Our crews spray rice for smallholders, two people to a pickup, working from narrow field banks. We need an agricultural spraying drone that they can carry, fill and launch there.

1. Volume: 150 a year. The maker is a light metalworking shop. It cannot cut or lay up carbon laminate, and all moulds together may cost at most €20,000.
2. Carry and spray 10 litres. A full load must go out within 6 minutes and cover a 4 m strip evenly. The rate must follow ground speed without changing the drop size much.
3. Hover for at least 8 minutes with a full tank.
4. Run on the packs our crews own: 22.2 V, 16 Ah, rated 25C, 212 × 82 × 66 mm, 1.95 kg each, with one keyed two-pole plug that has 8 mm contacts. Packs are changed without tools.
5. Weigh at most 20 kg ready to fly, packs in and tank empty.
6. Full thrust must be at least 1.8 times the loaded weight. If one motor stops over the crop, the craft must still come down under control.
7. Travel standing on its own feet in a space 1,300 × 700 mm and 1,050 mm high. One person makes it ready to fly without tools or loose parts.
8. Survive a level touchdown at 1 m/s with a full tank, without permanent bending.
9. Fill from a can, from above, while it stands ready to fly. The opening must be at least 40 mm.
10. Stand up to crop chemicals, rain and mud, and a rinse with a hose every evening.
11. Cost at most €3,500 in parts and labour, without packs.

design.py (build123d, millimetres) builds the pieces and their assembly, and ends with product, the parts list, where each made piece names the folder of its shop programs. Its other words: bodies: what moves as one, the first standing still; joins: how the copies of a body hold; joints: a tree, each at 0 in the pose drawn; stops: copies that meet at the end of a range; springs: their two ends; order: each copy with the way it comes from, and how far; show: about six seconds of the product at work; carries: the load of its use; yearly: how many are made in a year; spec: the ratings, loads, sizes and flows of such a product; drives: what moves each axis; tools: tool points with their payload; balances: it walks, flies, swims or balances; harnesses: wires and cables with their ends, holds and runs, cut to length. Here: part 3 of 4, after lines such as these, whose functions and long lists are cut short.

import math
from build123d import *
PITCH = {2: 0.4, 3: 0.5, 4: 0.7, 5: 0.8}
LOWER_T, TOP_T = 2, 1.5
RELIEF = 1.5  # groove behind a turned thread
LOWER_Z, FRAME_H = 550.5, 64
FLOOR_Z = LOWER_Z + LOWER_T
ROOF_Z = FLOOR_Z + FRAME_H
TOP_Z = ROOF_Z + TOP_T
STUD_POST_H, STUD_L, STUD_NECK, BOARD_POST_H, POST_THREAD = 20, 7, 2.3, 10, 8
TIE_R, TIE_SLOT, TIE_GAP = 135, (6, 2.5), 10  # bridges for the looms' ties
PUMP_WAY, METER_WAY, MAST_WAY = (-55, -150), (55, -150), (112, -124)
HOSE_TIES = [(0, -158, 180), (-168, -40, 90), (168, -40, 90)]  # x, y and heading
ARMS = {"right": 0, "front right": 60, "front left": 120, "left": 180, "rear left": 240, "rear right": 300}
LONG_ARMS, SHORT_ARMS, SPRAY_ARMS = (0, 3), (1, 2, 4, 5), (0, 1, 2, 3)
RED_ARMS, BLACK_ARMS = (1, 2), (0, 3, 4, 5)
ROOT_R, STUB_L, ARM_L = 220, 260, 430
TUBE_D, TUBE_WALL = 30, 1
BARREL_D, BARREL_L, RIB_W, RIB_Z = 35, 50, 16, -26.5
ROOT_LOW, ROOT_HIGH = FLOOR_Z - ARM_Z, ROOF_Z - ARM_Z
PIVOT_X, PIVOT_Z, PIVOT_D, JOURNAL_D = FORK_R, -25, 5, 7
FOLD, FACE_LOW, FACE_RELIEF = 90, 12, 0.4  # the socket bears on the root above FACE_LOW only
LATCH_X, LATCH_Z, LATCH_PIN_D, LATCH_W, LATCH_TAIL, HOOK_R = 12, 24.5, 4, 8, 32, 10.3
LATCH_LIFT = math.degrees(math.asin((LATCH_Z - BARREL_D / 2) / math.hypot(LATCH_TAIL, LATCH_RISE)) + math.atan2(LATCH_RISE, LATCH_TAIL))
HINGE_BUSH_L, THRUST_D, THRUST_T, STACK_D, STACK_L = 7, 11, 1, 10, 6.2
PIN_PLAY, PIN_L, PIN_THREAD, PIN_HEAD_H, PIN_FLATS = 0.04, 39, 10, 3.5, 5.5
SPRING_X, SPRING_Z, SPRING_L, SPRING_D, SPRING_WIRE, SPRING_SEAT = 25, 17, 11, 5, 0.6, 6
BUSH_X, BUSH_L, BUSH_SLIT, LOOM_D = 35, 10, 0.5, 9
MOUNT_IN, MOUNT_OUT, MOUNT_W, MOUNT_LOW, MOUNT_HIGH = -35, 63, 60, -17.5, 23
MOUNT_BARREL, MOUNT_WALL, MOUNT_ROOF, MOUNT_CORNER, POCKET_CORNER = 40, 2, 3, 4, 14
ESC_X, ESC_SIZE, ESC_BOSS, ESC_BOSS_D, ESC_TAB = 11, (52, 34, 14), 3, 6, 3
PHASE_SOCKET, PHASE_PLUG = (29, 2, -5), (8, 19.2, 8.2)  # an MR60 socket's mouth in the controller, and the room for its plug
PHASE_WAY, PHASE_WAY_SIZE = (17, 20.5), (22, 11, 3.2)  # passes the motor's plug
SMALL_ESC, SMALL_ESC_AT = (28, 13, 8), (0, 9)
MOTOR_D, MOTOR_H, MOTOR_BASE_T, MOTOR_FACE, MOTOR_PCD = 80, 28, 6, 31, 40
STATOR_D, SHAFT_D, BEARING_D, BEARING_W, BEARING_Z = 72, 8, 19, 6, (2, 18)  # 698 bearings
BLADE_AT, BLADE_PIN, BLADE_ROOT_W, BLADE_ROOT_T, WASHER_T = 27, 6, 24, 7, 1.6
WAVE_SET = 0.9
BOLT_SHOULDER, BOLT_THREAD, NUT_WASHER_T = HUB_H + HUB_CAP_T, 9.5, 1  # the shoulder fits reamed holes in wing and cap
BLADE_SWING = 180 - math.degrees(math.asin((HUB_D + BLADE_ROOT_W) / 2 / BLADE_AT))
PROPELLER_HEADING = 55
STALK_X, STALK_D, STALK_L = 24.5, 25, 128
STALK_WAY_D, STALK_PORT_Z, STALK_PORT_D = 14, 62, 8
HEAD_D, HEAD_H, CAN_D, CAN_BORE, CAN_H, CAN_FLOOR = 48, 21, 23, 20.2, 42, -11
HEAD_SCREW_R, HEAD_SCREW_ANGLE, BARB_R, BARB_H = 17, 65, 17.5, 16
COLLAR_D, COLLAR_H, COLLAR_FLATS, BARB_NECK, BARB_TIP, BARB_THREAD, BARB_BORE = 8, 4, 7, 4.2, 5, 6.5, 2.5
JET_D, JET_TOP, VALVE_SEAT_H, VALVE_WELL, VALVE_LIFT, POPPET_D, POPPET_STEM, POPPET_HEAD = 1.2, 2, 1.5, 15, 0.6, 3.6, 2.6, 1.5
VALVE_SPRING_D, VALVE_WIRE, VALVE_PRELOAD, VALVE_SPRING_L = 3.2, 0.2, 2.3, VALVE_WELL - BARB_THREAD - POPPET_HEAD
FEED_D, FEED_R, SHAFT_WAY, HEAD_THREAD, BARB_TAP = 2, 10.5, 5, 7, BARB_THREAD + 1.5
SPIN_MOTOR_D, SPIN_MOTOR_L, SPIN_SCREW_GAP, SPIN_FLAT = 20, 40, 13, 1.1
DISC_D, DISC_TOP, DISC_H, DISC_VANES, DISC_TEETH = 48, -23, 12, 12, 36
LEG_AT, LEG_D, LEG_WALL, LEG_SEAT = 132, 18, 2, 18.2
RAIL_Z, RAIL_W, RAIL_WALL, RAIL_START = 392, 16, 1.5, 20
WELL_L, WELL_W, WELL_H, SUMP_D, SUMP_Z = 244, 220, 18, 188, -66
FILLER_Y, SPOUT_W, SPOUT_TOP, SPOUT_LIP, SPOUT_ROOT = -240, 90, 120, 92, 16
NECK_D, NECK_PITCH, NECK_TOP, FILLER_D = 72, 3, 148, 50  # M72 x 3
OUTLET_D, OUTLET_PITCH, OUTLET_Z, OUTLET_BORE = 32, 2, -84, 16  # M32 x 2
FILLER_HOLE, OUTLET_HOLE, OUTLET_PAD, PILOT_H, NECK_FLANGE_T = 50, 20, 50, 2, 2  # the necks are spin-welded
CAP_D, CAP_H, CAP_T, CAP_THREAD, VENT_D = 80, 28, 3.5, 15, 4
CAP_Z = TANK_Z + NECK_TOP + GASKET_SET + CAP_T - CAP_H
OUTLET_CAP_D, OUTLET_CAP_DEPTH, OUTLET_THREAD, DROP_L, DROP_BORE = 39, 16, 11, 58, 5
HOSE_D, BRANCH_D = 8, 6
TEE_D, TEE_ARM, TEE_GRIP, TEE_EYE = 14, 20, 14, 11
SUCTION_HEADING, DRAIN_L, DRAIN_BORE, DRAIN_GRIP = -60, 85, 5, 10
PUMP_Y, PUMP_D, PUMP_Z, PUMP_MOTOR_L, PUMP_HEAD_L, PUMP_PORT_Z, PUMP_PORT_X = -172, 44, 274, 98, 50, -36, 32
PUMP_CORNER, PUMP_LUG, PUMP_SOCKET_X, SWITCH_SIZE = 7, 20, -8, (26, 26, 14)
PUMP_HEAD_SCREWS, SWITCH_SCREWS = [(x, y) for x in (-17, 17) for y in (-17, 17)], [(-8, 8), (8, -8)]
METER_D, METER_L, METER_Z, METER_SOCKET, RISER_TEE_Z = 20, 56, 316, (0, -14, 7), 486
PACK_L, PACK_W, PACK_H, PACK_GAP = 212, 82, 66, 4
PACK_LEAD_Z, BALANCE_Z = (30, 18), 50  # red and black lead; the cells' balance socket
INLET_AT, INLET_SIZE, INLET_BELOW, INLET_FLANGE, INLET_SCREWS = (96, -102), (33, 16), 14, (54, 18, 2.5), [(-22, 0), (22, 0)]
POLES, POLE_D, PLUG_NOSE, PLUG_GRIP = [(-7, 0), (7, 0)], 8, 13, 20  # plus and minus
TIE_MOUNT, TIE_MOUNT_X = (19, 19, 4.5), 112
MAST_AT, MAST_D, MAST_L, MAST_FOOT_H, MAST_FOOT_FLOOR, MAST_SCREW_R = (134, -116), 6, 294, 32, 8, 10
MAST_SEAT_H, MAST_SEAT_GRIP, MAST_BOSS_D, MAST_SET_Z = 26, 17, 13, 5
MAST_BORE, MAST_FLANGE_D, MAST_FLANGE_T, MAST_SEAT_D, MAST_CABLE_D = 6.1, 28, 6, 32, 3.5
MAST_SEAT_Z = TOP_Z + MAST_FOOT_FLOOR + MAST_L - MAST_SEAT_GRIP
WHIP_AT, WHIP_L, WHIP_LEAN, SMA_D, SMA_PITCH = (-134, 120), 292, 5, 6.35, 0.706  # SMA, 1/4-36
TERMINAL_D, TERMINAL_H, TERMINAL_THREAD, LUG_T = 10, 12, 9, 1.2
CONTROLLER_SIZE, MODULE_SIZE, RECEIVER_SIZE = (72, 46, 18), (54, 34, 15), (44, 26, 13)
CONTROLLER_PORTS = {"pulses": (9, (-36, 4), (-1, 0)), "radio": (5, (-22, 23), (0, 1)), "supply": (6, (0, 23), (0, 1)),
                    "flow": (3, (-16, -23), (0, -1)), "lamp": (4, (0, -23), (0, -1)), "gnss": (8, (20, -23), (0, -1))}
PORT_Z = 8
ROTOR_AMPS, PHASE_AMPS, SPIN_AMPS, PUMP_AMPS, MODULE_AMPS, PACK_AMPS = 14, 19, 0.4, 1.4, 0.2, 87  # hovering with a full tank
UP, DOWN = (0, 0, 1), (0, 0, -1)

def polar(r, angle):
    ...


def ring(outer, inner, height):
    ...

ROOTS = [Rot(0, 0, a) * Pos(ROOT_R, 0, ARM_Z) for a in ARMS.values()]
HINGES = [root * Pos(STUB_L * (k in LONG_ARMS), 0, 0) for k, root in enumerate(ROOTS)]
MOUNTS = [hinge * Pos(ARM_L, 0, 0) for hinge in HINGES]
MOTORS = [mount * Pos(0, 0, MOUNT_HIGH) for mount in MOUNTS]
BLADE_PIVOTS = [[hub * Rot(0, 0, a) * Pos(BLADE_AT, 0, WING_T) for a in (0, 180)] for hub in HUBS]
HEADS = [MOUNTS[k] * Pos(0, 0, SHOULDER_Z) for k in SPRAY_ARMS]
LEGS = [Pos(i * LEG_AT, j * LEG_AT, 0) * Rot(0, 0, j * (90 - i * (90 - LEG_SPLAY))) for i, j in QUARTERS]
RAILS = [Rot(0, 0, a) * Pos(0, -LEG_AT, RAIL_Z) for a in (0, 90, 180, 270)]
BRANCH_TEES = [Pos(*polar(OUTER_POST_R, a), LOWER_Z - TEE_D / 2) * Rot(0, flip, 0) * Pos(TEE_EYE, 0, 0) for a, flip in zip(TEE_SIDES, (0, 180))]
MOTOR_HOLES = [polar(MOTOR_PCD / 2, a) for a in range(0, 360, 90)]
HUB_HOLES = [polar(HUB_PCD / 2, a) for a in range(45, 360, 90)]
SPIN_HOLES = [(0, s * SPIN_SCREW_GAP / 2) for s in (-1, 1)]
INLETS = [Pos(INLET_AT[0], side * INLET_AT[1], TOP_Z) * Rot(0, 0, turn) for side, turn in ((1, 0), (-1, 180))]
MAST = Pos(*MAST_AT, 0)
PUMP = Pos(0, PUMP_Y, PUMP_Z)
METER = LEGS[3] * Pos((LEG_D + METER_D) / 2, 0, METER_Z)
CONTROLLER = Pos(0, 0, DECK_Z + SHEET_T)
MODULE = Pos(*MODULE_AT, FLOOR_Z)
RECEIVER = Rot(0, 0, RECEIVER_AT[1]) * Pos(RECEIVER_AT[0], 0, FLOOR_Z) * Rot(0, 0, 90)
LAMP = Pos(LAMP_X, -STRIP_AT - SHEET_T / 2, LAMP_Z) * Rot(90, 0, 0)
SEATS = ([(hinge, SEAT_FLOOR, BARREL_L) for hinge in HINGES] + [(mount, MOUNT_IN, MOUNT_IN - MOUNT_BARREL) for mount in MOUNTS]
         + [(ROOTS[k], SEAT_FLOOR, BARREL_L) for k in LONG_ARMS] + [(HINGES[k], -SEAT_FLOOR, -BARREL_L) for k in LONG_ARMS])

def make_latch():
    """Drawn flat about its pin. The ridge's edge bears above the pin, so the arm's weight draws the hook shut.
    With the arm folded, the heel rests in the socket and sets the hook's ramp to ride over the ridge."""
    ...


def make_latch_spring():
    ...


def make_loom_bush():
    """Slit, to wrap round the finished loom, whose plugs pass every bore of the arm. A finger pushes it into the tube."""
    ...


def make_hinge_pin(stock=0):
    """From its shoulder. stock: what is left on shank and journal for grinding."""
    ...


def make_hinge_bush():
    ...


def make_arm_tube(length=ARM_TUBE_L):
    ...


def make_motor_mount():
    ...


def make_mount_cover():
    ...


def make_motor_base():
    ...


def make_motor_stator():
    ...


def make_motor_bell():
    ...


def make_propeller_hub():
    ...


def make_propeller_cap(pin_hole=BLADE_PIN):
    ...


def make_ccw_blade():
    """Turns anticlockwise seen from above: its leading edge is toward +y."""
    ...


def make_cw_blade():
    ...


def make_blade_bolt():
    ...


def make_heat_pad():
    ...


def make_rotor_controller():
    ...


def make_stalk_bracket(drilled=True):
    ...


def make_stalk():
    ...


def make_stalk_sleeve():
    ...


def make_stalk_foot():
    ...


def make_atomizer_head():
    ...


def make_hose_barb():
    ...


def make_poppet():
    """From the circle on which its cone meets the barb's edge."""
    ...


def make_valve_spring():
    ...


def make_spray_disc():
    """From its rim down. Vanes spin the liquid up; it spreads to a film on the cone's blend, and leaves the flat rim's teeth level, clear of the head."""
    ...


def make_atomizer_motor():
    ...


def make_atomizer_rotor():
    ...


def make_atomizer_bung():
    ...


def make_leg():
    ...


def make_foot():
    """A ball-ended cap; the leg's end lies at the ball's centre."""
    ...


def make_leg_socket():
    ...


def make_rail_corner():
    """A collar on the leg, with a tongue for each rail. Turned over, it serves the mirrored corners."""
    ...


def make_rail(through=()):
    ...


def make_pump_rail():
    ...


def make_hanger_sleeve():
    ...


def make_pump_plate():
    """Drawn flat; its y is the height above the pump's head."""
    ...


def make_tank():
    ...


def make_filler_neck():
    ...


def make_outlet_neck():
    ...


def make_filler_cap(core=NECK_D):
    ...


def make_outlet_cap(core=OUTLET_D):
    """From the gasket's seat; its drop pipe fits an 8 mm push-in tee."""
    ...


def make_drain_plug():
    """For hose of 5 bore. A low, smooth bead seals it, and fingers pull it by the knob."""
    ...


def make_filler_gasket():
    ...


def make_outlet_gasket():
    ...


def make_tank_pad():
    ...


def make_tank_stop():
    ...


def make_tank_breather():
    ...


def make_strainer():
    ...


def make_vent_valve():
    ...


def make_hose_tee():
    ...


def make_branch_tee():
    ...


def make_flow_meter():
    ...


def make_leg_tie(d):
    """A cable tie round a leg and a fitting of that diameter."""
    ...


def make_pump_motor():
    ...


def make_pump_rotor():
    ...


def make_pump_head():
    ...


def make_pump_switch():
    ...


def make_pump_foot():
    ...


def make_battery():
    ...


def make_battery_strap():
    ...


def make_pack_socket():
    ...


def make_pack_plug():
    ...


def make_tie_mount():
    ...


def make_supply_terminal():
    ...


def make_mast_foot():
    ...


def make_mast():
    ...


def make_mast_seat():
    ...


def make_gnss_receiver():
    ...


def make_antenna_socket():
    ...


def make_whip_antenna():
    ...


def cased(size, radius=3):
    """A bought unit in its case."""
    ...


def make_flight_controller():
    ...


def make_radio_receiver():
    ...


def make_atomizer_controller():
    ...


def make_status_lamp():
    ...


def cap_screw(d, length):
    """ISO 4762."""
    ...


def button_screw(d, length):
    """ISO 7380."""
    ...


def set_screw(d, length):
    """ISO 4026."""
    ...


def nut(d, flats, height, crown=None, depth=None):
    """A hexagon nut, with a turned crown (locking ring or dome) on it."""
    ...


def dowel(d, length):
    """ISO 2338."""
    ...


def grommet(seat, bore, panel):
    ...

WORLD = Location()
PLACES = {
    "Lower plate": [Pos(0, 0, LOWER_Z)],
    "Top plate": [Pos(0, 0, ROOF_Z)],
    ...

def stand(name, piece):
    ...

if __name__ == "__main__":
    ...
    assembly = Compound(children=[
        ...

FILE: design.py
        *stand("Latch", make_latch()),  # Latch
        *stand("Latch pin", dowel(LATCH_PIN_D, RIB_W)),  # Latch pin
        *stand("Latch spring", make_latch_spring()),  # Latch spring
        *stand("Hinge bush", make_hinge_bush()),  # Hinge bush
        *stand("Hinge pin", make_hinge_pin()),  # Hinge pin
        *stand("Hinge spring stack", ring(STACK_D, 5.2, STACK_L)),  # Hinge spring stack
        *stand("Hinge nut", nut(5, 8, 4.7, (6.2, 0.6))),  # Hinge nut
        *stand("Arm tube", make_arm_tube()),  # Arm tube
        *stand("Loom bush", make_loom_bush()),  # Loom bush
        *stand("Clamp screw", cap_screw(3, 16)),  # Clamp screw
        *stand("Lock screw", button_screw(3, 4)),  # Lock screw
        *stand("Motor mount", make_motor_mount()),  # Motor mount
        *stand("Front motor mount", make_motor_mount()),  # Front motor mount
        *stand("Mount cover", make_mount_cover()),  # Mount cover
        *stand("Cover screw", button_screw(3, 8)),  # Cover screw
        *stand("Rotor controller", make_rotor_controller()),  # Rotor controller
        *stand("Heat pad", make_heat_pad()),  # Heat pad
        *stand("Controller screw", button_screw(3, 8)),  # Controller screw
        *stand("Motor base", make_motor_base()),  # Motor base
        *stand("Motor stator", make_motor_stator()),  # Motor stator
        *stand("Motor bearing outer", ring(BEARING_D, 11.6, BEARING_W)),  # Motor bearing outer
        *stand("Motor bearing inner", ring(11.5, SHAFT_D, BEARING_W)),  # Motor bearing inner
        *stand("Motor circlip", ring(11, 7.2, 0.8)),  # Motor circlip
        *stand("Motor bell", make_motor_bell()),  # Motor bell
        *stand("Motor screw", button_screw(4, 8)),  # Motor screw
        *stand("Propeller hub", make_propeller_hub()),  # Propeller hub
        *stand("Propeller cap", make_propeller_cap()),  # Propeller cap
        *stand("Hub screw", cap_screw(3, 22)),  # Hub screw
        *stand("CCW blade", make_ccw_blade()),  # CCW blade
        *stand("CW blade", make_cw_blade()),  # CW blade
        *stand("Blade washer", ring(12, 6.4, WASHER_T)),  # Blade washer
        *stand("Wave washer", ring(12, 6.4, WAVE_SET)),  # Wave washer
        *stand("Blade bolt", make_blade_bolt()),  # Blade bolt
        *stand("Nut washer", ring(10, 5.3, NUT_WASHER_T)),  # Nut washer
        *stand("Blade nut", nut(5, 8, 4.7, (6.2, 0.6))),  # Blade nut
        *stand("Stalk bracket", make_stalk_bracket()),  # Stalk bracket
        *stand("Bracket screw", cap_screw(3, 10)),  # Bracket screw
        *stand("Bracket nut", nut(3, 5.5, 2.4, (4, 0.5))),  # Bracket nut
        *stand("Stalk", make_stalk()),  # Stalk
        *stand("Stalk sleeve", make_stalk_sleeve()),  # Stalk sleeve
        *stand("Stalk bolt", cap_screw(3, 35)),  # Stalk bolt
        *stand("Stalk nut", nut(3, 5.5, 2.4, (4, 0.5))),  # Stalk nut
        *stand("Stalk grommet", grommet(STALK_PORT_D, 5.5, 1.6)),  # Stalk grommet
        *stand("Stalk foot", make_stalk_foot()),  # Stalk foot
        *stand("Stalk screw", button_screw(3, 6)),  # Stalk screw
        *stand("Atomizer head", make_atomizer_head()),  # Atomizer head
        *stand("Head screw", cap_screw(3, 10)),  # Head screw
        *stand("Hose barb", make_hose_barb()),  # Hose barb
        *stand("Poppet", make_poppet()),  # Poppet
        *stand("Valve spring", make_valve_spring()),  # Valve spring
        *stand("Atomizer motor", make_atomizer_motor()),  # Atomizer motor
        *stand("Atomizer rotor", make_atomizer_rotor()),  # Atomizer rotor
        *stand("Atomizer screw", cap_screw(2, 6)),  # Atomizer screw
        *stand("Atomizer bung", make_atomizer_bung()),  # Atomizer bung
        *stand("Spray disc", make_spray_disc()),  # Spray disc
        *stand("Disc nut", nut(3, 5.5, 2.4, (6, 2.4), 3.6)),  # Disc nut
        *stand("Atomizer controller", make_atomizer_controller()),  # Atomizer controller
        *stand("Leg socket", make_leg_socket()),  # Leg socket
        *stand("Socket screw", button_screw(4, 8)),  # Socket screw
        *stand("Leg", make_leg()),  # Leg
        *stand("Leg screw", button_screw(4, 25)),  # Leg screw
        *stand("Corner screw", button_screw(4, 30)),  # Corner screw
        *stand("Foot", make_foot()),  # Foot
        *stand("Rail corner", make_rail_corner()),  # Rail corner
        *stand("Pump rail", make_pump_rail()),  # Pump rail
        *stand("Rail", make_rail()),  # Rail
        *stand("Rail screw", button_screw(4, 12)),  # Rail screw
        *stand("Tank stop", make_tank_stop()),  # Tank stop
        *stand("Tank", make_tank()),  # Tank
        *stand("Filler neck", make_filler_neck()),  # Filler neck
        *stand("Outlet neck", make_outlet_neck()),  # Outlet neck
        *stand("Tank pad", make_tank_pad()),  # Tank pad
        *stand("Tank breather", make_tank_breather()),  # Tank breather
        *stand("Strainer", make_strainer()),  # Strainer
        *stand("Filler cap", make_filler_cap()),  # Filler cap
        *stand("Filler gasket", make_filler_gasket()),  # Filler gasket
        *stand("Vent valve", make_vent_valve()),  # Vent valve
        *stand("Outlet cap", make_outlet_cap()),  # Outlet cap
        *stand("Outlet gasket", make_outlet_gasket()),  # Outlet gasket
        *stand("Hose tee", make_hose_tee()),  # Hose tee
        *stand("Drain hose", ring(HOSE_D, DRAIN_BORE, DRAIN_L)),  # Drain hose
        *stand("Drain plug", make_drain_plug()),  # Drain plug
        *stand("Branch tee", make_branch_tee()),  # Branch tee
        *stand("Tee screw", cap_screw(3, 22)),  # Tee screw
        *stand("Flow meter", make_flow_meter()),  # Flow meter
        *stand("Meter tie", make_leg_tie(METER_D)),  # Meter tie
        *stand("Tee tie", make_leg_tie(TEE_D)),  # Tee tie
        *stand("Pump plate", make_pump_plate()),  # Pump plate
        *stand("Hanger screw", button_screw(4, 25)),  # Hanger screw
        *stand("Hanger sleeve", make_hanger_sleeve()),  # Hanger sleeve
        *stand("Hanger nut", nut(4, 7, 3.2, (5, 0.6))),  # Hanger nut
        *stand("Pump motor", make_pump_motor()),  # Pump motor
        *stand("Pump rotor", make_pump_rotor()),  # Pump rotor
        *stand("Pump head", make_pump_head()),  # Pump head
        *stand("Pump head screw", cap_screw(3, 25)),  # Pump head screw
        *stand("Pump switch", make_pump_switch()),  # Pump switch
        *stand("Switch screw", button_screw(3, 20)),  # Switch screw
        *stand("Pump foot", make_pump_foot()),  # Pump foot
        *stand("Pump screw", button_screw(4, 12)),  # Pump screw
        *stand("Pump nut", nut(4, 7, 3.2, (5, 0.6))),  # Pump nut
        *stand("Battery", make_battery()),  # Battery
        *stand("Battery strap", make_battery_strap()),  # Battery strap
        *stand("Pack socket", make_pack_socket()),  # Pack socket
        *stand("Pack socket screw", button_screw(3, 10)),  # Pack socket screw
        *stand("Pack socket nut", nut(3, 5.5, 2.4, (4, 0.5))),  # Pack socket nut
        *stand("Pack plug", make_pack_plug()),  # Pack plug
        *stand("Tie mount", make_tie_mount()),  # Tie mount
        *stand("Supply terminal", make_supply_terminal()),  # Supply terminal
        *stand("Terminal screw", button_screw(5, 8)),  # Terminal screw
        *stand("Mast foot", make_mast_foot()),  # Mast foot
        *stand("Mast screw", button_screw(3, 8)),  # Mast screw
        *stand("Mast", make_mast()),  # Mast
        *stand("Mast seat", make_mast_seat()),  # Mast seat
        *stand("Mast set screw", set_screw(3, 4)),  # Mast set screw
        *stand("GNSS receiver", make_gnss_receiver()),  # GNSS receiver
        *stand("Antenna socket", make_antenna_socket()),  # Antenna socket
        *stand("Antenna nut", nut(SMA_D, 8, 2)),  # Antenna nut
        *stand("Whip antenna", make_whip_antenna()),  # Whip antenna
        *stand("Flight controller", make_flight_controller()),  # Flight controller
        *stand("Power module", cased(MODULE_SIZE)),  # Power module
        *stand("Radio receiver", make_radio_receiver()),  # Radio receiver
        *stand("Status lamp", make_status_lamp()),  # Status lamp
    ])


# ---------------------------------------------------------------- product

def every(*names):
    return [f"{name}-{k + 1}" for name in names for k in range(len(PLACES[name]))]

def share(k, of, *names):
    """The k-th of so many equal shares of these pieces' copies."""
    return [copy for name in names for copy in every(name)[k * len(PLACES[name]) // of:(k + 1) * len(PLACES[name]) // of]]


def spot(frame, x=0, y=0, z=0):
    return [round(v, 3) for v in (frame * Pos(x, y, z)).position]


def way(frame, x, y, z):
    return [round(v, 6) + 0 for v in (frame * Pos(x, y, z)).position - frame.position]


def put(copies, direction=UP, travel=40, frame=WORLD):
    return {"put": [copies] if isinstance(copies, str) else copies, "from": way(frame, *direction), "travel": travel}


def drive(copies, travel=30):
    """Steps that bring screws, nuts and pins in along their own axes."""
    steps = {}
    for copy in copies:
        name, _, number = copy.rpartition("-")
        steps.setdefault(tuple(way(PLACES[name][int(number) - 1], *UP)), []).append(copy)
    return [put(group, direction, travel) for direction, group in steps.items()]


def mount_of(k):
    return f"Front motor mount-{RED_ARMS.index(k) + 1}" if k in RED_ARMS else f"Motor mount-{BLACK_ARMS.index(k) + 1}"


def root_of(k):
    return f"Elbow-{LONG_ARMS.index(k) + 1}" if k in LONG_ARMS else f"Hinge root-{SHORT_ARMS.index(k) + 1}"


def blades_of(k):
    return share(k // 2, 3, ("CCW blade", "CW blade")[k % 2])


def seat_screws(seat):
    return share(seat, len(SEATS), "Lock screw", "Clamp screw")


def thread(male, d, pitch, start, end):
    return {"male": male, "d": d, "pitch": pitch, "from": list(start), "to": list(end)}


def made(material, finish, *names, **more):
    return {name: {"folder": name.lower().replace(" ", "_"), "material": material, "finish": finish, **more} for name in names}


def bought(what, material, finish, grams, **more):
    return {"bought": what, "material": material, "finish": finish, "grams": grams, **more}


def standard(what, *names):
    return {name: {"bought": what, "material": "stainless steel 304", "finish": "stainless steel"} for name in names}


ALLOY, STRONG_ALLOY, TUBE_ALLOY, SHEET_ALLOY = "aluminium 6061-T6", "aluminium 7075-T6", "aluminium 6063-T6", "aluminium 5052-H32"
LAMINATE, STEEL, HARD_STEEL = "phenolic laminate", "stainless steel 303", "stainless steel 420"
BLACK, GUNMETAL, RED, PURPLE = (f"{colour} anodised aluminium" for colour in ("#1d1d20", "#3a3b40", "#c8322c", "#6a35a8"))
CARBON, DARK = "#1e1f22 plastic", "#17171a plastic"
ROTOR_MOTOR = "brushless outrunner motor 7215, 180 rpm/V, 12S, 44 V 2400 W peak, on two sealed 698 bearings"
SPIN_MOTOR = "brushless inrunner motor 2040, 330 rpm/V, 12S, 44 V 40 W peak, sealed bearings"
PUMP_UNIT = "diaphragm pump with brushless motor and driver, 12S to 14S, 44 V 60 W, 3.5 L/min at 3.5 bar, IP67, surges to 100 V"
MOTOR_FIXED, MOTOR_TURNING = ("Motor base", "Motor stator", "Motor bearing outer"), ("Motor bell", "Motor bearing inner", "Motor circlip")
PUMP_PARTS = ("Pump motor", "Pump rotor", "Pump head", "Pump switch", "Pump foot")

pieces = {
    **made(LAMINATE, CARBON, "Side strip", "Lamp strip", "Hatch", "Deck", "Mount cover", "Pump plate"),
    **made(SHEET_ALLOY, BLACK, "Battery tray"),
    **made(ALLOY, BLACK, "Top plate", "Hinge root", "Stub root", "Elbow", "Arm socket", "Stalk sleeve", "Stalk foot",
           "Leg", "Leg socket", "Rail corner", "Hanger sleeve", "Mast foot", "Mast seat"),
    **made(ALLOY, GUNMETAL, "Motor mount"),
    **made(STRONG_ALLOY, GUNMETAL, "Latch"),
    **made(ALLOY, RED, "Front motor mount", folder="motor_mount"),
    **made(ALLOY, RED, "Spacer post", "Board post"),
    **made(ALLOY, PURPLE, "Atomizer head"),
    **made(STRONG_ALLOY, BLACK, "Lower plate", "Stud post", "Arm tube", "Stub tube", "Stalk", "Mast", "Propeller hub", "Propeller cap"),
    **made(TUBE_ALLOY, BLACK, "Rail", "Pump rail"),
    **made(STEEL, "stainless steel", "Hose barb"),
    **made(HARD_STEEL, "stainless steel", "Hinge pin"),
    **made("stainless steel 304", "stainless steel", "Latch spring", "Valve spring"),
    **made("PA6-GF30", DARK, "Stalk bracket"),
    **made("acetal (POM)", "#2c1238 plastic", "Spray disc"),
    **made("acetal (POM)", "white plastic", "Filler cap", "Poppet"),
    **made("acetal (POM)", "#35283f plastic", "Outlet cap"),
    **made("acetal (POM)", DARK, "Drain plug"),
    **made("HDPE", "#e2d414 plastic", "Tank", "Filler neck", "Outlet neck"),
    **made("rubber EPDM", "black rubber", "Foot", "Atomizer bung", "Loom bush", "Battery pad", "Lip pad", "Tank stop"),
    **made("rubber FKM", "black rubber", "Filler gasket", "Outlet gasket"),
    **made("foam", "black foam", "Tank pad", "Hatch gasket"),
    **made("FR4", "green", "Power board"),

    "Motor base": bought(ROTOR_MOTOR, ALLOY, "aluminium", 55, threads=[thread(False, 4, PITCH[4], (*h, 0), (*h, MOTOR_BASE_T)) for h in MOTOR_HOLES]),
    "Motor stator": bought(ROTOR_MOTOR, "copper", "copper", 215),
    "Motor bell": bought(ROTOR_MOTOR, ALLOY, BLACK, 125, threads=[thread(False, 3, PITCH[3], (*h, MOTOR_FACE), (*h, MOTOR_FACE - 6.4)) for h in HUB_HOLES]),
    "Motor bearing outer": bought(ROTOR_MOTOR, HARD_STEEL, "steel", 5),
    "Motor bearing inner": bought(ROTOR_MOTOR, HARD_STEEL, "steel", 2),
    "Motor circlip": bought(ROTOR_MOTOR, HARD_STEEL, "steel", 0.3),
    "Rotor controller": bought("potted brushless speed controller, 6S to 14S, 60 V 60 A, surges to 100 V, with MR60 socket", ALLOY, BLACK, 55),
    "Heat pad": bought("self-adhesive thermal gap pad 28 x 28 x 3.5, 3 W/mK", "silicone", "grey rubber", 7),
    "Atomizer motor": bought(SPIN_MOTOR, ALLOY, "aluminium", 38, threads=[thread(False, 2, PITCH[2], (*h, 0), (*h, 4.5)) for h in SPIN_HOLES]),
    "Atomizer rotor": bought(SPIN_MOTOR, HARD_STEEL, "steel", 14,
                             threads=[thread(True, 3, PITCH[3], *[(0, 0, DISC_TOP - CAN_FLOOR - DISC_H + z) for z in (1, -3)])]),
    "Atomizer controller": bought("potted brushless speed controller, 6S to 14S, 60 V 3 A, surges to 100 V", "PVC", DARK, 6),
    "Pump motor": bought(PUMP_UNIT, ALLOY, GUNMETAL, 190, threads=[thread(False, 3, PITCH[3], (*h, 0), (*h, 5)) for h in PUMP_HEAD_SCREWS]),
    "Pump rotor": bought(PUMP_UNIT, HARD_STEEL, "steel", 90),
    "Pump head": bought(PUMP_UNIT, "PP", "#a9a6a4 plastic", 85,
                        threads=[thread(False, 3, PITCH[3], (*h, -PUMP_HEAD_L), (*h, HEAD_THREAD - PUMP_HEAD_L)) for h in SWITCH_SCREWS]),
    "Pump switch": bought(PUMP_UNIT, "PP", DARK, 12),
    "Pump foot": bought(PUMP_UNIT, "rubber NBR", "black rubber", 23),
    "Flow meter": bought("turbine flow meter 5 V, 0.3 to 6 L/min, for 8 mm hose", "acetal (POM)", "#44474c plastic", 25),
    "Drain hose": bought("PU hose 8 x 5", "TPU", DARK, 3, flexible=True),
    "Hose tee": bought("push-in tee 8 mm", "acetal (POM)", DARK, 9),
    "Branch tee": bought("push-in reducing tee 8-6-6 mm with mounting eye", "acetal (POM)", DARK, 10),
    "Meter tie": bought("cable tie 3.6 x 150", "PA6", DARK, 0.6, flexible=True),
    "Tee tie": bought("cable tie 3.6 x 140", "PA6", DARK, 0.5, flexible=True),
    "Strainer": bought("filler strainer basket 50 mm, 50 mesh", "PP", "white plastic", 7),
    "Vent valve": bought("duckbill vent valve 4 mm", "rubber FKM", "black rubber", 0.2),
    "Tank breather": bought("push-in membrane vent for a 12 mm hole, oil-repellent ePTFE", "rubber FKM", "black rubber", 2),
    "Battery": bought("lithium polymer battery pack 6S 22.2 V 16 Ah 25C", "PVC", "#1c8fe6 plastic", 1950),
    "Battery strap": bought("hook-and-loop strap 20 x 560", "fabric", "#1a7fd6 fabric", 9, flexible=True),
    "Pack socket": bought("keyed two-pole panel socket with shrouded 8 mm pins, 500 V 120 A, 300 A peak", "PA6", DARK, 18),
    "Pack plug": bought("keyed two-pole anti-spark plug with sunk 8 mm contacts, 500 V 120 A, 300 A peak", "PA6", "#d22b26 plastic", 20),
    "Tie mount": bought("self-adhesive cable tie mount 19 x 19", "PA6", DARK, 0.7),
    "Supply terminal": bought("solder-in power terminal M5, tinned, 180 A", "brass C360", "brass", 7,
                              threads=[thread(False, 5, PITCH[5], (0, 0, TERMINAL_H), (0, 0, TERMINAL_H - TERMINAL_THREAD))]),
    "GNSS receiver": bought("GNSS receiver with compass 5 V 0.5 W", "ASA", "#24302e plastic", 35),
    "Antenna socket": bought("SMA bulkhead socket", "brass C360", "brass", 3, threads=[thread(True, SMA_D, SMA_PITCH, (0, 0, 0), (0, 0, 11))]),
    "Antenna nut": bought("SMA panel nut 1/4-36", "brass C360", "brass", 0.5, threads=[thread(False, SMA_D, SMA_PITCH, (0, 0, 0), (0, 0, 2))]),
    "Whip antenna": bought("whip antenna 2.4 GHz with SMA knuckle", "ASA", DARK, 28, threads=[thread(False, SMA_D, SMA_PITCH, (0, 0, 0), (0, 0, 6))]),
    "Flight controller": bought("agricultural flight controller 5 V 4 W with inertial sensors, barometer and landing mode for a lost motor", ALLOY, BLACK, 85),
    "Power module": bought("flight controller power module, 20 to 100 V in, 5 V 3 A out", ALLOY, BLACK, 40),
    "Radio receiver": bought("radio receiver 2.4 GHz 5 V 0.5 W, SBUS", "ABS", DARK, 16),
    "Status lamp": bought("status lamp module 5 V 0.5 W", "PC", "#123a22 plastic", 10),
    "Grommet": bought("rubber grommet for a 10 mm hole in 2 mm", "rubber EPDM", "black rubber", 0.4),
    "Mast grommet": bought("rubber grommet for 3.5 mm cable and a 10 mm hole in 1.5 mm", "rubber EPDM", "black rubber", 0.4),
    "Stalk grommet": bought("rubber grommet for an 8 mm hole", "rubber EPDM", "black rubber", 0.3),
    **{f"{hand} blade": bought(f"folding propeller blade 23 x 8.8 {hand}, steel-bushed, sold in weighed and balanced pairs", "PA6-GF30", DARK, 42) for hand in ("CCW", "CW")},
    "Blade bolt": bought("low-head shoulder screw 6 x 16, M5, A4-80", "stainless steel 316", "stainless steel", 6.5,
                         threads=[thread(True, 5, PITCH[5], (0, 0, -BOLT_SHOULDER), (0, 0, -BOLT_SHOULDER - BOLT_THREAD))]),
    "Hinge bush": bought("flanged bronze bush 5 x 7 x 7, flange 11 x 1", "phosphor bronze", "bronze", 1.7),
    "Hinge spring stack": bought("pre-stacked disc spring washers, twelve of 10 x 5.2 x 0.5, 6.75 high when free", "stainless spring steel 301", "stainless steel", 2.7),
    "Blade washer": {"bought": "NYLON M6"},
    "Wave washer": bought("wave spring washer 6.4 x 12 x 0.5, 1.6 high when free", "stainless spring steel 301", "stainless steel", 0.3),
    **standard("ISO7380 M3x4", "Lock screw"),
    **standard("ISO7380 M3x6", "Board screw", "Stalk screw"),
    **standard("ISO7380 M3x8", "Lower screw", "Deck screw", "Tray screw", "Cover screw", "Controller screw", "Mast screw", "Hatch screw"),
    **standard("ISO7380 M3x10", "Pack socket screw"),
    **standard("ISO7380 M3x20", "Switch screw"),
    **standard("ISO7380 M4x8", "Motor screw", "Socket screw"),
    **standard("ISO7380 M4x12", "Rail screw", "Pump screw"),
    **standard("ISO7380 M4x25", "Leg screw", "Hanger screw"),
    **standard("ISO7380 M4x30", "Corner screw"),
    **standard("ISO7380 M5x8", "Terminal screw"),
    **standard("ISO4762 M2x6", "Atomizer screw"),
    **standard("ISO4762 M3x8", "Top screw"),
    **standard("ISO4762 M3x10", "Bracket screw", "Head screw"),
    **standard("ISO4762 M3x16", "Clamp screw"),
    **standard("ISO4762 M3x22", "Hub screw", "Tee screw"),
    **standard("ISO4762 M3x25", "Pump head screw"),
    **standard("ISO4762 M3x35", "Stalk bolt"),
    **standard("ISO4026 M3x4", "Mast set screw"),
    **standard("ISO10511 M3", "Bracket nut", "Stalk nut", "Pack socket nut"),
    **standard("ISO10511 M4", "Hanger nut", "Pump nut"),
    **standard("ISO7040 M5", "Hinge nut", "Blade nut"),
    **standard("ISO7089 M5", "Nut washer"),
    **standard("CLINCH M3", "Hatch nut"),
    **standard("DIN1587 M3", "Disc nut"),
    **standard("ISO2338 4x16", "Latch pin"),
}
# Threads between made pieces
pieces["Stud post"]["threads"] = [thread(True, 3, PITCH[3], (0, 0, -RELIEF), (0, 0, -STUD_L))]
pieces["Board post"]["threads"] = [thread(False, 3, PITCH[3], (0, 0, BOARD_POST_H), (0, 0, 0))]
pieces["Spacer post"]["threads"] = [thread(False, 3, PITCH[3], (0, 0, FRAME_H), (0, 0, FRAME_H - POST_THREAD))]
pieces["Hinge pin"]["threads"] = [thread(True, 5, PITCH[5], (0, 0, PIN_THREAD - PIN_L), (0, 0, -PIN_L))]
pieces["Hose barb"]["threads"] = [thread(True, 5, PITCH[5], (0, 0, -RELIEF), (0, 0, -BARB_THREAD))]
pieces["Atomizer head"]["threads"] = [thread(False, 5, PITCH[5], (-BARB_R, 0, 0), (-BARB_R, 0, -BARB_TAP))]
pieces["Filler cap"]["threads"] = [thread(False, NECK_D, NECK_PITCH, (0, 0, 0), (0, 0, CAP_THREAD))]
pieces["Outlet cap"]["threads"] = [thread(False, OUTLET_D, OUTLET_PITCH, (0, 0, OUTLET_CAP_DEPTH), (0, 0, OUTLET_CAP_DEPTH - OUTLET_THREAD))]
pieces["Filler neck"]["threads"] = [thread(True, NECK_D, NECK_PITCH, (0, 0, NECK_TOP - SPOUT_TOP), (0, 0, NECK_FLANGE_T + 1.5 * NECK_PITCH))]
pieces["Outlet neck"]["threads"] = [thread(True, OUTLET_D, OUTLET_PITCH, (0, 0, SUMP_Z - OUTLET_Z), (0, 0, NECK_FLANGE_T + 1.5 * OUTLET_PITCH))]

bodies = {"frame": [], "pump rotor": ["Pump rotor-1"], "filler cap": every("Filler cap", "Filler gasket", "Vent valve")}
joints = [{"name": "pump", "type": "hinge", "on": "frame", "moves": "pump rotor", "at": spot(PUMP), "axis": UP},
          {"name": "filler cap", "type": "screw", "on": "frame", "moves": "filler cap", "at": [0, FILLER_Y, CAP_Z], "axis": UP,
           "pitch": NECK_PITCH, "range": [0, 2880], "comes_out": True}]
drives = [{"joint": "pump", "by": ["Pump motor-1", "Pump rotor-1"], "rated": 0.15, "peak": 0.3, "speed": 18000}]
joins = [["Flight controller-1", "Deck-1", "glue"], ["Power module-1", "Lower plate-1", "glue"], ["Radio receiver-1", "Lower plate-1", "glue"],
         ["Status lamp-1", "Lamp strip-1", "glue"], ["GNSS receiver-1", "Mast seat-1", "glue"], ["Battery pad-1", "Battery tray-1", "glue"],
         ["Filler neck-1", "Tank-1", "weld"], ["Outlet neck-1", "Tank-1", "weld"], ["Vent valve-1", "Filler cap-1", "press"], ["Filler gasket-1", "Filler cap-1", "press"],
         ["Hose tee-1", "Outlet cap-1", "press"], ["Hose tee-1", "Drain hose-1", "press"],  # toothed collets hold these and O-rings seal them
         ["Drain plug-1", "Drain hose-1", "press"], ["Tank breather-1", "Tank-1", "press"],
         ["Hatch gasket-1", "Top plate-1", "glue"], ["Tie mount-1", "Top plate-1", "glue"],
         *[[stop, rail, "glue"] for k, rail in enumerate(("Pump rail-1", "Rail-2")) for stop in share(k, 2, "Tank stop")],
         *[[pad, "Lower plate-1", "glue"] for pad in every("Tank pad")],
         *[[pad, "Battery tray-1", "glue"] for pad in every("Lip pad")],
         *[[foot, leg, "press"] for foot, leg in zip(every("Foot"), every("Leg"))],
         *[[clinch, "Top plate-1", "press"] for clinch in every("Hatch nut")],
         *[[terminal, "Power board-1", "solder"] for terminal in every("Supply terminal")],
         *[[plug, socket, "press"] for plug, socket in zip(every("Pack plug"), every("Pack socket"))],
         *[[strap, held, "tie"] for strap in every("Battery strap") for held in every("Battery", "Battery tray")],
         *[[tie, held, "tie"] for tie in every("Meter tie") for held in ("Flow meter-1", "Leg-4")],
         *[[tie, held, "tie"] for tie in every("Tee tie") for held in ("Hose tee-2", "Leg-4")]]
stops, springs, arm_steps, cover_steps, propeller_steps = [], [], [], [], []
parked, stowed = {}, {}  # rotors turned across their arms; blades laid back along them

for k, (side, heading) in enumerate(ARMS.items()):
    n, hinge, arm, rotor, latch, fold = k + 1, HINGES[k], f"{side} arm", f"{side} rotor", f"{side} latch", f"{side} fold"
    bodies[arm] = [mount_of(k), *seat_screws(k), *seat_screws(k + 6),
                   *share(k, 6, "Arm socket", "Hinge bush", "Latch pin", "Latch spring", "Arm tube", "Loom bush", "Mount cover", "Cover screw",
                          "Rotor controller", "Heat pad", "Controller screw", "Motor screw", *MOTOR_FIXED)]
    bodies[latch] = [f"Latch-{n}"]
    washers = share(k, 6, "Blade washer"), share(k, 6, "Wave washer")
    bodies[rotor] = [*share(k, 6, *MOTOR_TURNING, "Propeller hub", "Propeller cap", "Hub screw", "Blade bolt", "Nut washer", "Blade nut"), *washers[0], *washers[1]]
    parked[rotor] = (heading + 270 - PROPELLER_HEADING) % 360 - 180
    laid_back = {f"{side} blade 1": 90, f"{side} blade 2": -90}
    stowed.update(laid_back)
    joints += [{"name": fold, "type": "hinge", "on": "frame", "moves": arm, "at": spot(hinge, PIVOT_X, 0, PIVOT_Z), "axis": way(hinge, 0, 1, 0),
                "range": [0, FOLD], "after": {latch: LATCH_LIFT, rotor: parked[rotor], **laid_back}, "holds_by": [f"Latch-{n}", root_of(k)]},
               {"name": latch, "type": "hinge", "on": arm, "moves": latch, "at": spot(hinge, LATCH_X, 0, LATCH_Z), "axis": way(hinge, 0, 1, 0),
                "range": [0, LATCH_LIFT]},
               {"name": rotor, "type": "hinge", "on": arm, "moves": rotor, "at": spot(MOTORS[k]), "axis": UP}]
    for name, blade, pivot, washer in zip(laid_back, blades_of(k), BLADE_PIVOTS[k], washers[1]):
        bodies[name] = [blade]
        joints.append({"name": name, "type": "hinge", "on": rotor, "moves": name, "at": spot(pivot), "axis": UP,
                       "range": [-BLADE_SWING, BLADE_SWING], "holds_by": [washer, blade]})
    stops += [{"joint": fold, "at": at, "between": [f"Arm socket-{n}", root_of(k)]} for at in (0, FOLD)]
    stops += [{"joint": latch, "at": 0, "between": [f"Latch-{n}", root_of(k)]}, {"joint": latch, "at": LATCH_LIFT, "between": [f"Latch-{n}", f"Arm socket-{n}"]}]
    springs.append({"copy": f"Latch spring-{n}", "from": [arm, spot(hinge, SPRING_X, 0, SPRING_Z)], "to": [latch, spot(hinge, SPRING_X, 0, SPRING_Z + SPRING_L)]})
    drives.append({"joint": rotor, "by": [f"Motor stator-{n}", f"Motor bell-{n}"], "rated": 1.4, "peak": 2.9, "speed": 36900})
    joins += [[f"Latch pin-{n}", f"Arm socket-{n}", "press"], [f"Loom bush-{n}", f"Arm tube-{n}", "press"], [f"Heat pad-{n}", mount_of(k), "glue"],
              *[[bush, f"Arm socket-{n}", "press"] for bush in share(k, 6, "Hinge bush")]]

    socket = [{"put": [f"Arm socket-{n}"]}, *drive(share(k, 6, "Hinge bush")), put(f"Latch spring-{n}"), put(f"Latch-{n}"), *drive([f"Latch pin-{n}"])]
    steps = [{"put": [mount_of(k)]}, put(share(k, 6, *MOTOR_FIXED, *MOTOR_TURNING)), *drive(share(k, 6, "Motor screw"), 60),
             put(f"Heat pad-{n}", DOWN, 60), put(f"Rotor controller-{n}", DOWN, 60), *drive(share(k, 6, "Controller screw"), 60),
             *([put(f"Atomizer controller-{n}", DOWN, 60)] if k in SPRAY_ARMS else []),
             put(f"Arm tube-{n}", (-1, 0, 0), 50, hinge), *drive(seat_screws(k + 6)), put(f"Loom bush-{n}", (-1, 0, 0), 20, hinge),
             {"group": f"{side} socket", "steps": socket}, put(f"@{side} socket", (-1, 0, 0), 60, hinge), *drive(seat_screws(k))]
    arm_steps += [{"group": arm, "steps": steps}, {"put": [f"@{arm}"], "path": [[0, 0, 6], way(hinge, 40, 0, 0)]},
                  *drive([f"Hinge pin-{n}"], 50), *drive([f"Hinge spring stack-{n}"]), *drive([f"Hinge nut-{n}"])]
    steps = [{"put": [f"Propeller hub-{n}"]}, *drive(share(k, 6, "Blade bolt")), put(washers[0]), put(blades_of(k)), put(washers[1]), put(f"Propeller cap-{n}"),
             put(share(k, 6, "Nut washer")), *drive(share(k, 6, "Blade nut"))]
    propeller_steps += [{"group": f"{side} propeller", "steps": steps}, put(f"@{side} propeller"), *drive(share(k, 6, "Hub screw"))]

    if k in SPRAY_ARMS:
        disc, valve, well = f"{side} atomizer", f"{side} valve", PLACES["Valve spring"][k]
        bodies[valve] = [f"Poppet-{n}"]
        joints.append({"name": valve, "type": "slide", "on": arm, "moves": valve, "at": spot(well), "axis": DOWN, "range": [0, VALVE_LIFT]})
        stops += [{"joint": valve, "at": at, "between": [f"Poppet-{n}", f"{name}-{n}"]} for at, name in ((0, "Hose barb"), (VALVE_LIFT, "Atomizer head"))]
        springs.append({"copy": f"Valve spring-{n}", "from": [arm, spot(well)], "to": [valve, spot(well, z=VALVE_SPRING_L)]})
        bodies[disc] = share(k, 4, "Atomizer rotor", "Spray disc", "Disc nut")
        bodies[arm] += share(k, 4, "Stalk bracket", "Bracket screw", "Bracket nut", "Stalk", "Stalk sleeve", "Stalk bolt", "Stalk nut", "Stalk grommet", "Stalk foot", "Stalk screw",
                             "Atomizer head", "Head screw", "Hose barb", "Valve spring", "Atomizer motor", "Atomizer screw", "Atomizer bung", "Atomizer controller")
        joints.append({"name": disc, "type": "hinge", "on": arm, "moves": disc, "at": spot(HEADS[k]), "axis": UP})
        drives.append({"joint": disc, "by": [f"Atomizer motor-{n}", f"Atomizer rotor-{n}"], "rated": 0.01, "peak": 0.025, "speed": 72000})
        joins += [[f"Atomizer bung-{n}", f"Atomizer head-{n}", "press"], [f"Atomizer controller-{n}", mount_of(k), "glue"]]
        steps = [{"put": [f"Atomizer head-{n}"]}, put(share(k, 4, "Atomizer motor", "Atomizer rotor"), UP, 90), *drive(share(k, 4, "Atomizer screw")),
                 put(f"Spray disc-{n}", DOWN), *drive([f"Disc nut-{n}"]), put(f"Atomizer bung-{n}"), *drive([f"Valve spring-{n}"]), *drive([f"Poppet-{n}"]), put(f"Hose barb-{n}", UP, 60),
                 put(f"Stalk foot-{n}", UP, 60), *drive(share(k, 4, "Head screw"), 60), put(f"Stalk-{n}", UP, 60), *drive([f"Stalk screw-{n}"]),
                 put(f"Stalk grommet-{n}", (-1, 0, 0), 20, hinge), *drive([f"Stalk sleeve-{n}"]), put(f"Stalk bracket-{n}"), put(f"Mount cover-{n}"),
                 *drive(share(k, 4, "Bracket screw", "Bracket nut")), *drive(share(k, 4, "Stalk bolt", "Stalk nut"), 45)]
        cover_steps += [{"group": f"{side} stalk", "steps": steps}, put(f"@{side} stalk", DOWN)]
    else:
        cover_steps.append(put(f"Mount cover-{n}", DOWN))

stub_steps = [step for i, k in enumerate(LONG_ARMS) for step in (
    put(f"Stub tube-{i + 1}", (1, 0, 0), 60, ROOTS[k]), *drive(seat_screws(12 + i)), put(f"Elbow-{i + 1}", (1, 0, 0), 60, ROOTS[k]), *drive(seat_screws(14 + i)))]

order = [
    {"put": ["Lower plate-1"]}, put(every("Grommet")), put(every("Board post")), *drive(every("Board screw")),
    {"group": "board", "steps": [{"put": ["Power board-1"]}, put(every("Supply terminal"))]},
    put("@board"), put(every("Stud post")[:4]), put("Deck-1"), *drive(every("Deck screw")),
    put(every("Leg socket"), DOWN), *drive(every("Socket screw")),
    put(every("Hinge root", "Stub root", "Spacer post")), *drive(every("Lower screw")), put(every("Branch tee"), DOWN), *drive(every("Tee screw")),
    put(every("Tank pad"), DOWN), put(every("Flight controller", "Power module", "Radio receiver")),
    {"group": "undercarriage", "steps": [
        {"put": ["Pump rail-1"]}, put("Rail corner-3", (-1, 0, 0)), put("Rail corner-4", (1, 0, 0)), put(["Rail-1", "Rail-3"], (0, 1, 0)),
        {"group": "front rail", "steps": [{"put": ["Rail-2"]}, put("Rail corner-1", (1, 0, 0)), put("Rail corner-2", (-1, 0, 0))]},
        put("@front rail", (0, 1, 0)), *drive(every("Rail screw")), put(every("Leg"), DOWN, 180), *drive(every("Corner screw")), *drive(every("Tank stop")),
        *[put(foot, DOWN, 30, place) for foot, place in zip(every("Foot"), PLACES["Foot"])],
        put("Pump plate-1", (0, -1, 0)), *drive(every("Hanger sleeve")), *drive(every("Hanger screw", "Hanger nut")),
        {"group": "pump", "steps": [{"put": every(*PUMP_PARTS)}, *drive(every("Pump head screw", "Switch screw"), 60)]},  # it is sold with these screws in
        put("@pump", (0, -1, 0)), *drive(every("Pump screw", "Pump nut")),
        {"group": "tank", "steps": [{"put": ["Tank-1"]}, *drive(every("Filler neck", "Outlet neck", "Tank breather"))]},
        put("@tank", UP, 250), put("Outlet gasket-1", DOWN), put("Outlet cap-1", DOWN), put("Hose tee-1", DOWN), *drive(["Drain hose-1"]), *drive(["Drain plug-1"]),
        put(["Flow meter-1", "Hose tee-2"], (1, 0, 0), 30, LEGS[3]), {"put": every("Meter tie", "Tee tie"), "in_place": "tied"}]},
    put("@undercarriage", DOWN), *drive(every("Leg screw")),
    *stub_steps, *arm_steps, *cover_steps, *drive(every("Cover screw")),
    put(every("Lamp strip", "Side strip"), UP, 80), put("Status lamp-1", (0, -1, 0)),
    {"group": "lid", "steps": [
        {"put": ["Top plate-1"]}, *drive(every("Hatch nut")), put("Tie mount-1", DOWN), put(every("Mast grommet", "Pack socket", "Hatch gasket")),
        *drive(every("Pack socket screw", "Pack socket nut")), put("Antenna socket-1", DOWN), put("Antenna nut-1"),
        put("Mast foot-1"), *drive(every("Mast screw")), put("Mast-1"), put("Mast seat-1"), *drive(every("Mast set screw")), put("GNSS receiver-1")]},
    put("@lid"), *drive(every("Top screw")), *drive(every("Terminal screw"), 60), put("Hatch-1"), *drive(every("Hatch screw")),
    put("Whip antenna-1"), put(every("Stud post")[4:]), put("Battery tray-1"), *drive(every("Tray screw")),
    put("Battery pad-1"), put(every("Lip pad")), put("Strainer-1", UP, 50),
    {"group": "cap", "steps": [{"put": ["Filler cap-1"]}, put(every("Vent valve", "Filler gasket"), DOWN)]}, put("@cap"),
    put(every("Battery")), {"put": every("Battery strap"), "in_place": "wound"}, *propeller_steps,
    *[{"put": [plug], "path": [[0, 0, 120], way(inlet, 0, -150, 0)]} for plug, inlet in zip(every("Pack plug"), INLETS)],
]


# ---------------------------------------------------------------- wiring
# 44.4 V, 50.4 V when full: two like 6S packs, put in series by a link between their sockets. AWG6 with ring lugs goes on to the power board;
#   87 A in a hover, 280 A for seconds. Either pack fits either socket, and pulling either plug cuts everything.
#   Six rotor motors, 14 A each (46 A at 6,150 rpm and 95 N): an XT60 and AWG12 in each loom, a 60 A controller under the motor, an MR60 and AWG14.
#   The rotors' common supply has no fuse, which would drop the craft; each controller limits its own current.
#   Still missing is each arm's own fuse at the board, against a short in its loom.
#   Four atomizer motors, 0.4 A each (0.9 A peak) behind a 3.5 A fuse: AWG24 in the loom, a 3 A controller in the mount.
#   Pump, 1.4 A behind a 3 A fuse: its own driver, by the pump lead. Power module, 0.2 A behind a 2 A fuse.
#   The board's diode clamps surges at 82 V, under the 100 V that controllers, module and capacitors bear.
# 5 V: the power module, 3 A, to the flight controller, which feeds and reads the radio, the GNSS receiver, the flow meter and the lamp.
# Pulses for rotors, atomizers and pump go from the flight controller to the board, and on in each loom. The radio's disarm switch stops them.
# The power module reports the packs' voltage, and the flight controller lands the craft at 43 V. The packs have no cut-off, which would drop it.

def end(on, by, frame, at, out, row=None, **more):
    return {"on": on, "by": by, "at": spot(frame, *at), "out": way(frame, *out), **({"row": way(frame, *row)} if row else {}), **more}


def on_board(ref, **more):
    return {"board": "Power board-1", "ref": ref, **more}


def on_controller(port, **more):
    ways, (x, y), (i, j) = CONTROLLER_PORTS[port]
    return end("Flight controller-1", f"JST GH {ways}", CONTROLLER, (x, y, PORT_Z), (i, j, 0), (-j, i, 0), **more)


def hold(frame, at, along, **by):
    return {**by, "at": spot(frame, *at), "along": way(frame, *along)}


def led(frame, *points):
    return [spot(frame, *point) for point in points]


def cores(size, amps, nets, a="a", b="b", a_pins=range(1, 10), b_pins=range(1, 10)):
    """Wires pin for pin; nets gives each one's colour."""
    return [[net, f"{a}.{i}", f"{b}.{j}", f"{size} {colour} silicone", amps] for (net, colour), i, j in zip(nets.items(), a_pins, b_pins)]


def lead(name, after, a, b, run, wires=(), holds=None, cover=None, cable=None):
    """A harness without branches."""
    return {"name": name, "after": after, "ends": {"a": a, "b": b}, "holds": holds or {}, "runs": [{"via": ["a", *run, "b"], **({"cover": cover} if cover else {})}],
            "wires": list(wires), "cables": [{**cable, "from": "a", "to": "b"}] if cable else []}


def hose(name, after, d, a, b, run, holds=None):
    return lead(name, after, a, b, run, holds=holds, cable={"kind": f"black PU hose {d} mm", "d": d})


def tee_port(copy, frame, out):
    return end(copy, "fitting", frame, [TEE_ARM * v for v in out], out)


OUT, IN, LEFT, RIGHT = (1, 0, 0), (-1, 0, 0), (0, 1, 0), (0, -1, 0)
PHASES = {"U": "black", "V": "red", "W": "yellow"}
ROUND_PINS = (1, 3, 4)  # supply, 0 V and signal of M8 and M5 sockets, IEC 61076-2-104 and -105
UNDER_TUBE = -(TUBE_D + BRANCH_D) / 2
harnesses = []

for k, side in enumerate(ARMS):
    n, root, hinge, mount, sprays, long = k + 1, ROOTS[k], HINGES[k], MOUNTS[k], k in SPRAY_ARMS, k in LONG_ARMS
    title, esc = side.capitalize(), f"Rotor controller-{n}"
    slack = led(root, (-62, 0, -22), (-50, 0, 8), (-28, 0, 10), (-5, 0, 0))  # the fold draws this bow straight
    loom = {"name": f"{title} loom", "after": f"Hinge nut-{n}",
            "ends": {"power": on_board(f"J{11 + k}"), "signal": on_board(f"J{21 + k}"),
                     "esc": end(esc, "lead", mount, (ESC_X - ESC_SIZE[0] / 2, 0, 10), IN, LEFT)},
            "holds": {"tie": hold(root, (TIE_R - ROOT_R, 0, ROOT_LOW + LOOM_D / 2 + 0.3), OUT, tie="Lower plate-1"),
                      "bush": hold(hinge, (BUSH_X, 0, 0), OUT, by=f"Loom bush-{n}"), "fork": hold(mount, (MOUNT_IN - 25, 0, 0), OUT)},
            "runs": [["power", 39, "tie"], ["signal", 70, "tie"], {"via": ["tie", 158 + STUB_L * long, *slack, "bush", 340, "fork"], "cover": "braid"}, ["fork", 48, "esc"]],
            "wires": cores("AWG12", ROTOR_AMPS, {"GND": "black", "VBAT": "red"}, "power", "esc")
            + cores("AWG26", 0.01, {f"M{n}": "white", "GND": "black"}, "signal", "esc", b_pins=(3, 4))}
    pins = {str(i + 1): spot(mount * Pos(*PHASE_WAY), *polar(2.2, 120 * i), MOUNT_HIGH) for i in range(3)}
    harnesses += [loom, lead(f"{title} phases", f"Controller screw-{2 * n}", end(f"Motor base-{n}", "lead", mount, (*PHASE_WAY, MOUNT_HIGH), DOWN, pins=pins),
                             end(esc, "MR60", PLACES["Rotor controller"][k], PHASE_SOCKET, OUT, LEFT),
                             [85, *led(mount, (22, 22.5, 4), (40, 19, -4), (54, 8, 2))], cores("AWG14", PHASE_AMPS, PHASES))]
    if sprays:
        small, (x, z), y = f"Atomizer controller-{n}", SMALL_ESC_AT, MOUNT_WALL + (SMALL_ESC[2] - MOUNT_W) / 2
        loom["ends"]["spin"] = end(small, "lead", mount, (x - SMALL_ESC[0] / 2, y, z), IN, UP)
        loom["runs"].append(["fork", 60, *led(mount, (-34, -7, -2), (-26, -19, 5)), "spin"])
        loom["wires"] += cores("AWG24", SPIN_AMPS, {"VSPIN": "orange", "GND": "black"}, "signal", "spin", (3, 4))
        loom["wires"] += cores("AWG26", 0.01, {"SPIN": "blue"}, "signal", "spin", [5], [3])
        harnesses.append(lead(f"{title} atomizer lead", f"Stalk nut-{n}", end(f"Atomizer motor-{n}", "lead", HEADS[k], (0, 0, CAN_FLOOR + SPIN_MOTOR_L), UP, LEFT),
                              end(small, "JST XH 3", mount, (x + SMALL_ESC[0] / 2, y, z), OUT, UP, fitted_in_place=True),
                              [14, "bung", 178, *led(HEADS[k], (4, 0, 59), (14, 0, STALK_PORT_Z), (STALK_X, 0, 75)), *led(mount, (STALK_X, 0, -18), (30, -14, -6), (27, -24, 6))],
                              cores("AWG26", SPIN_AMPS, dict.fromkeys(PHASES, "black")), {"bung": hold(HEADS[k], (0, 0, CAN_H), UP, by=f"Atomizer bung-{n}")}, "sleeve"))
        tee, hand = k // 2, (-1) ** k
        inner, outer, drop = (130, 0, UNDER_TUBE), 270, [210, *led(mount, (-85, 0, -38), (-32, 0, -85))]
        if side == "right":  # bows up beside the elbow
            inner, outer, drop = (66, -UNDER_TUBE, 0), 130, [338, *led(mount, (-200, 0, -38), (-100, 0, -50), (-34, 0, -90))]
            run = [150, *led(root, (0, 70, -36), (35, 30, -8)), "inner", 355, *led(hinge, (-130, 24, 30), (-75, 28, 44), (-10, 32, 22), (60, 28, -8))]
        elif side == "left":  # sags under it
            run = [200, *led(root, (10, -72, -42), (75, -16, -26)), "inner", 408, *led(hinge, (-50, 0, -38), (20, 0, -50), (130, 0, -42))]
        else:
            run = [210, *led(root, (-11, 64 * hand, -44), (45, 36 * hand, -34), (95, 8 * hand, -22)), "inner", 141]
        ties = {"inner": hold(root, inner, OUT, tie=f"Stub tube-{tee + 1}" if long else f"Arm tube-{n}"), "outer": hold(hinge, (outer, 0, UNDER_TUBE), OUT, tie=f"Arm tube-{n}")}
        harnesses.append(hose(f"{title} hose", "Cover screw-1", BRANCH_D, tee_port(f"Branch tee-{tee + 1}", BRANCH_TEES[tee], OUT if long else LEFT),
                              end(f"Hose barb-{n}", "fitting", HEADS[k], (-BARB_R, 0, BARB_H), UP), [*run, "outer", *drop], ties))


def pole(name, n, k):
    """The solder cup of a pack's socket or plug; pole 0 is plus."""
    z, out = (-INLET_BELOW, DOWN) if name == "socket" else (INLET_FLANGE[2] + PLUG_GRIP, UP)
    return end(f"Pack {name}-{n}", "solder", INLETS[n - 1], (*POLES[k], z), out)


def lug(n, heading):
    """Screwed down through the hatch, once the top plate is on."""
    return end(f"Supply terminal-{n}", "ring M5", PLACES["Supply terminal"][n - 1], (0, 0, TERMINAL_H), (*polar(1, heading), 0), after="Top screw-1")


harnesses += [
    lead("Supply plus", "Pack socket nut-1", pole("socket", 1, 0), lug(1, -73), [90], cores("AWG6", PACK_AMPS, {"VBAT": "red"})),
    lead("Supply minus", "Pack socket nut-1", pole("socket", 2, 1), lug(2, 60), [75], cores("AWG6", PACK_AMPS, {"GND": "black"})),
    lead("Series link", "Pack socket nut-1", pole("socket", 1, 1), pole("socket", 2, 0), [128, [106, -75, 582], "tie", 128, [106, 75, 582]],
         cores("AWG6", PACK_AMPS, {"MID": "blue"}), {"tie": hold(WORLD, (TIE_MOUNT_X, 0, ROOF_Z - TIE_MOUNT[2] - 3.8), LEFT, tie="Tie mount-1")}),
]
for n, s, nets in (1, -1, ("VBAT", "MID")), (2, 1, ("MID", "GND")):  # the packs are sold with these leads and their plugs
    for k, colour in enumerate(("red", "black")):
        pack, z = PLACES["Battery"][n - 1], PACK_LEAD_Z[k]
        harnesses.append(lead(f"Pack {n} {colour} lead", f"Pack plug-{n}", end(f"Battery-{n}", "lead", pack, (PACK_L / 2, 0, z), OUT), pole("plug", n, k),
                              [135, *led(pack, (135, 18 * s, z), (128, 48 * s, z))], cores("AWG6", PACK_AMPS, {nets[k]: colour})))

pulses = {**{f"M{k + 1}": "white" for k in range(len(ARMS))}, "SPIN": "blue", "PUMP": "green", "GND": "black"}
mast_side, leg_side = -MAST_D / 2 - 2, -LEG_D / 2 - 1.7
harnesses += [
    lead("Pulse lead", "Flight controller-1", on_controller("pulses"), on_board("J3"), [55], cores("AWG28", 0.01, pulses)),
    lead("Module input", "Power module-1", on_board("J4"), end("Power module-1", "lead", MODULE, (-MODULE_SIZE[0] / 2, 0, PORT_Z), IN, LEFT),
         [75, [-22, 108, 568], [-44, 124, 564]], cores("AWG20", MODULE_AMPS, {"GND": "black", "VMODULE": "red"})),
    lead("Module output", "Power module-1", end("Power module-1", "lead", MODULE, (10, -MODULE_SIZE[1] / 2, PORT_Z), RIGHT, OUT), on_controller("supply"), [110, [4, 80, 585]],
         cores("AWG26", 0.6, {"+5V": "red", "+5V_B": "red", "CAN_H": "yellow", "CAN_L": "green", "GND": "black", "GND_B": "black"}), cover="braid"),
    lead("Radio lead", "Radio receiver-1", end("Radio receiver-1", "JST GH 5", RECEIVER, (0, RECEIVER_SIZE[1] / 2, PORT_Z), LEFT, OUT), on_controller("radio", keyed="label"),
         [115, [-70, 55, 585]], cores("AWG28", 0.1, {"+5V": "red", "SBUS": "white", "TX>RX": "yellow", "RX>TX": "green", "GND": "black"}), cover="braid"),
    lead("Antenna lead", "Antenna nut-1", end("Antenna socket-1", "lead", WORLD, (*WHIP_AT, ROOF_Z - 9), DOWN),
         end("Radio receiver-1", "U.FL", RECEIVER, (12, 0, RECEIVER_SIZE[2]), UP, exit=way(RECEIVER, *IN)), [135, [-105, 105, 575]], cable={"kind": "coax", "d": 1.13}),

    lead("GNSS lead", "GNSS receiver-1", end("GNSS receiver-1", "lead", MAST, (-MAST_SEAT_D / 2 - 4, 0, MAST_SEAT_Z + MAST_SEAT_H), DOWN), on_controller("gnss", fitted_in_place=True),
         [76, "upper", 141, "lower", 108, "grommet", 178, [85, -125, 592], [40, -85, 598]], cable={"kind": "black CAN cable", "d": MAST_CABLE_D, "amps": 0.1},
         holds={"grommet": hold(WORLD, (*MAST_WAY, ROOF_Z + TOP_T / 2), DOWN, by="Mast grommet-1"),
                **{name: hold(MAST, (mast_side, 0, TOP_Z + z), DOWN, tie="Mast-1") for name, z in (("upper", 240), ("lower", 100))}}),
    lead("Lamp lead", "Status lamp-1", end("Status lamp-1", "lead", LAMP, (0, 0, 0), DOWN, OUT), on_controller("lamp"), [170],
         cores("AWG28", 0.1, {"+5V": "red", "SCL": "yellow", "SDA": "green", "GND": "black"}), cover="braid"),
    lead("Pump lead", "Leg screw-4", end("Pump motor-1", "M8 3", PUMP, (PUMP_SOCKET_X, 0, PUMP_MOTOR_L), UP, exit=IN), on_board("J5", fitted_in_place=True),
         [85, "rail", 94, [-108, -143, 405], "leg", 245, [-115, -134, 510], [-80, -144, 526], [*PUMP_WAY, LOWER_Z - 8],
          [*PUMP_WAY, FLOOR_Z + 5], [-30, -130, 572]], cores("AWG22", PUMP_AMPS, {"VPUMP": "brown", "GND": "blue", "PUMP": "black"}, a_pins=ROUND_PINS),
         {"rail": hold(RAILS[0], (-85, -RAIL_W / 2 - 2.2, 0), IN, tie="Pump rail-1"),
          "leg": hold(WORLD, (LEG_D / 2 + 2.2 - LEG_AT, -LEG_AT, 460), UP, tie="Leg-3")}, "sleeve"),
    lead("Meter lead", "Leg screw-4", end("Flow meter-1", "M5 3", METER, METER_SOCKET, UP), on_controller("flow", fitted_in_place=True),
         [100, spot(LEGS[3], 12, -19, RAIL_Z), "tie", 320, [100, -148, 500], [*METER_WAY, LOWER_Z - 10], [*METER_WAY, FLOOR_Z + 8], [25, -110, 585]],
         cores("AWG26", 0.02, {"+5V": "brown", "GND": "blue", "FLOW": "black"}, a_pins=ROUND_PINS), {"tie": hold(LEGS[3], (0, leg_side, 440), UP, tie="Leg-4")}, "sleeve"),
]

rear_tie, left_tie, right_tie = (hold(Pos(x, y) * Rot(0, 0, a), (0, 0, LOWER_Z - HOSE_D / 2 - 0.2), OUT, tie="Lower plate-1") for x, y, a in HOSE_TIES)
pump_in, pump_out = (end("Pump head-1", "fitting", PUMP, (s * PUMP_PORT_X, 0, PUMP_PORT_Z), (s, 0, 0)) for s in (-1, 1))
meter_in, meter_out = (end("Flow meter-1", "fitting", METER, (0, 0, s * METER_L / 2), (0, 0, s)) for s in (-1, 1))
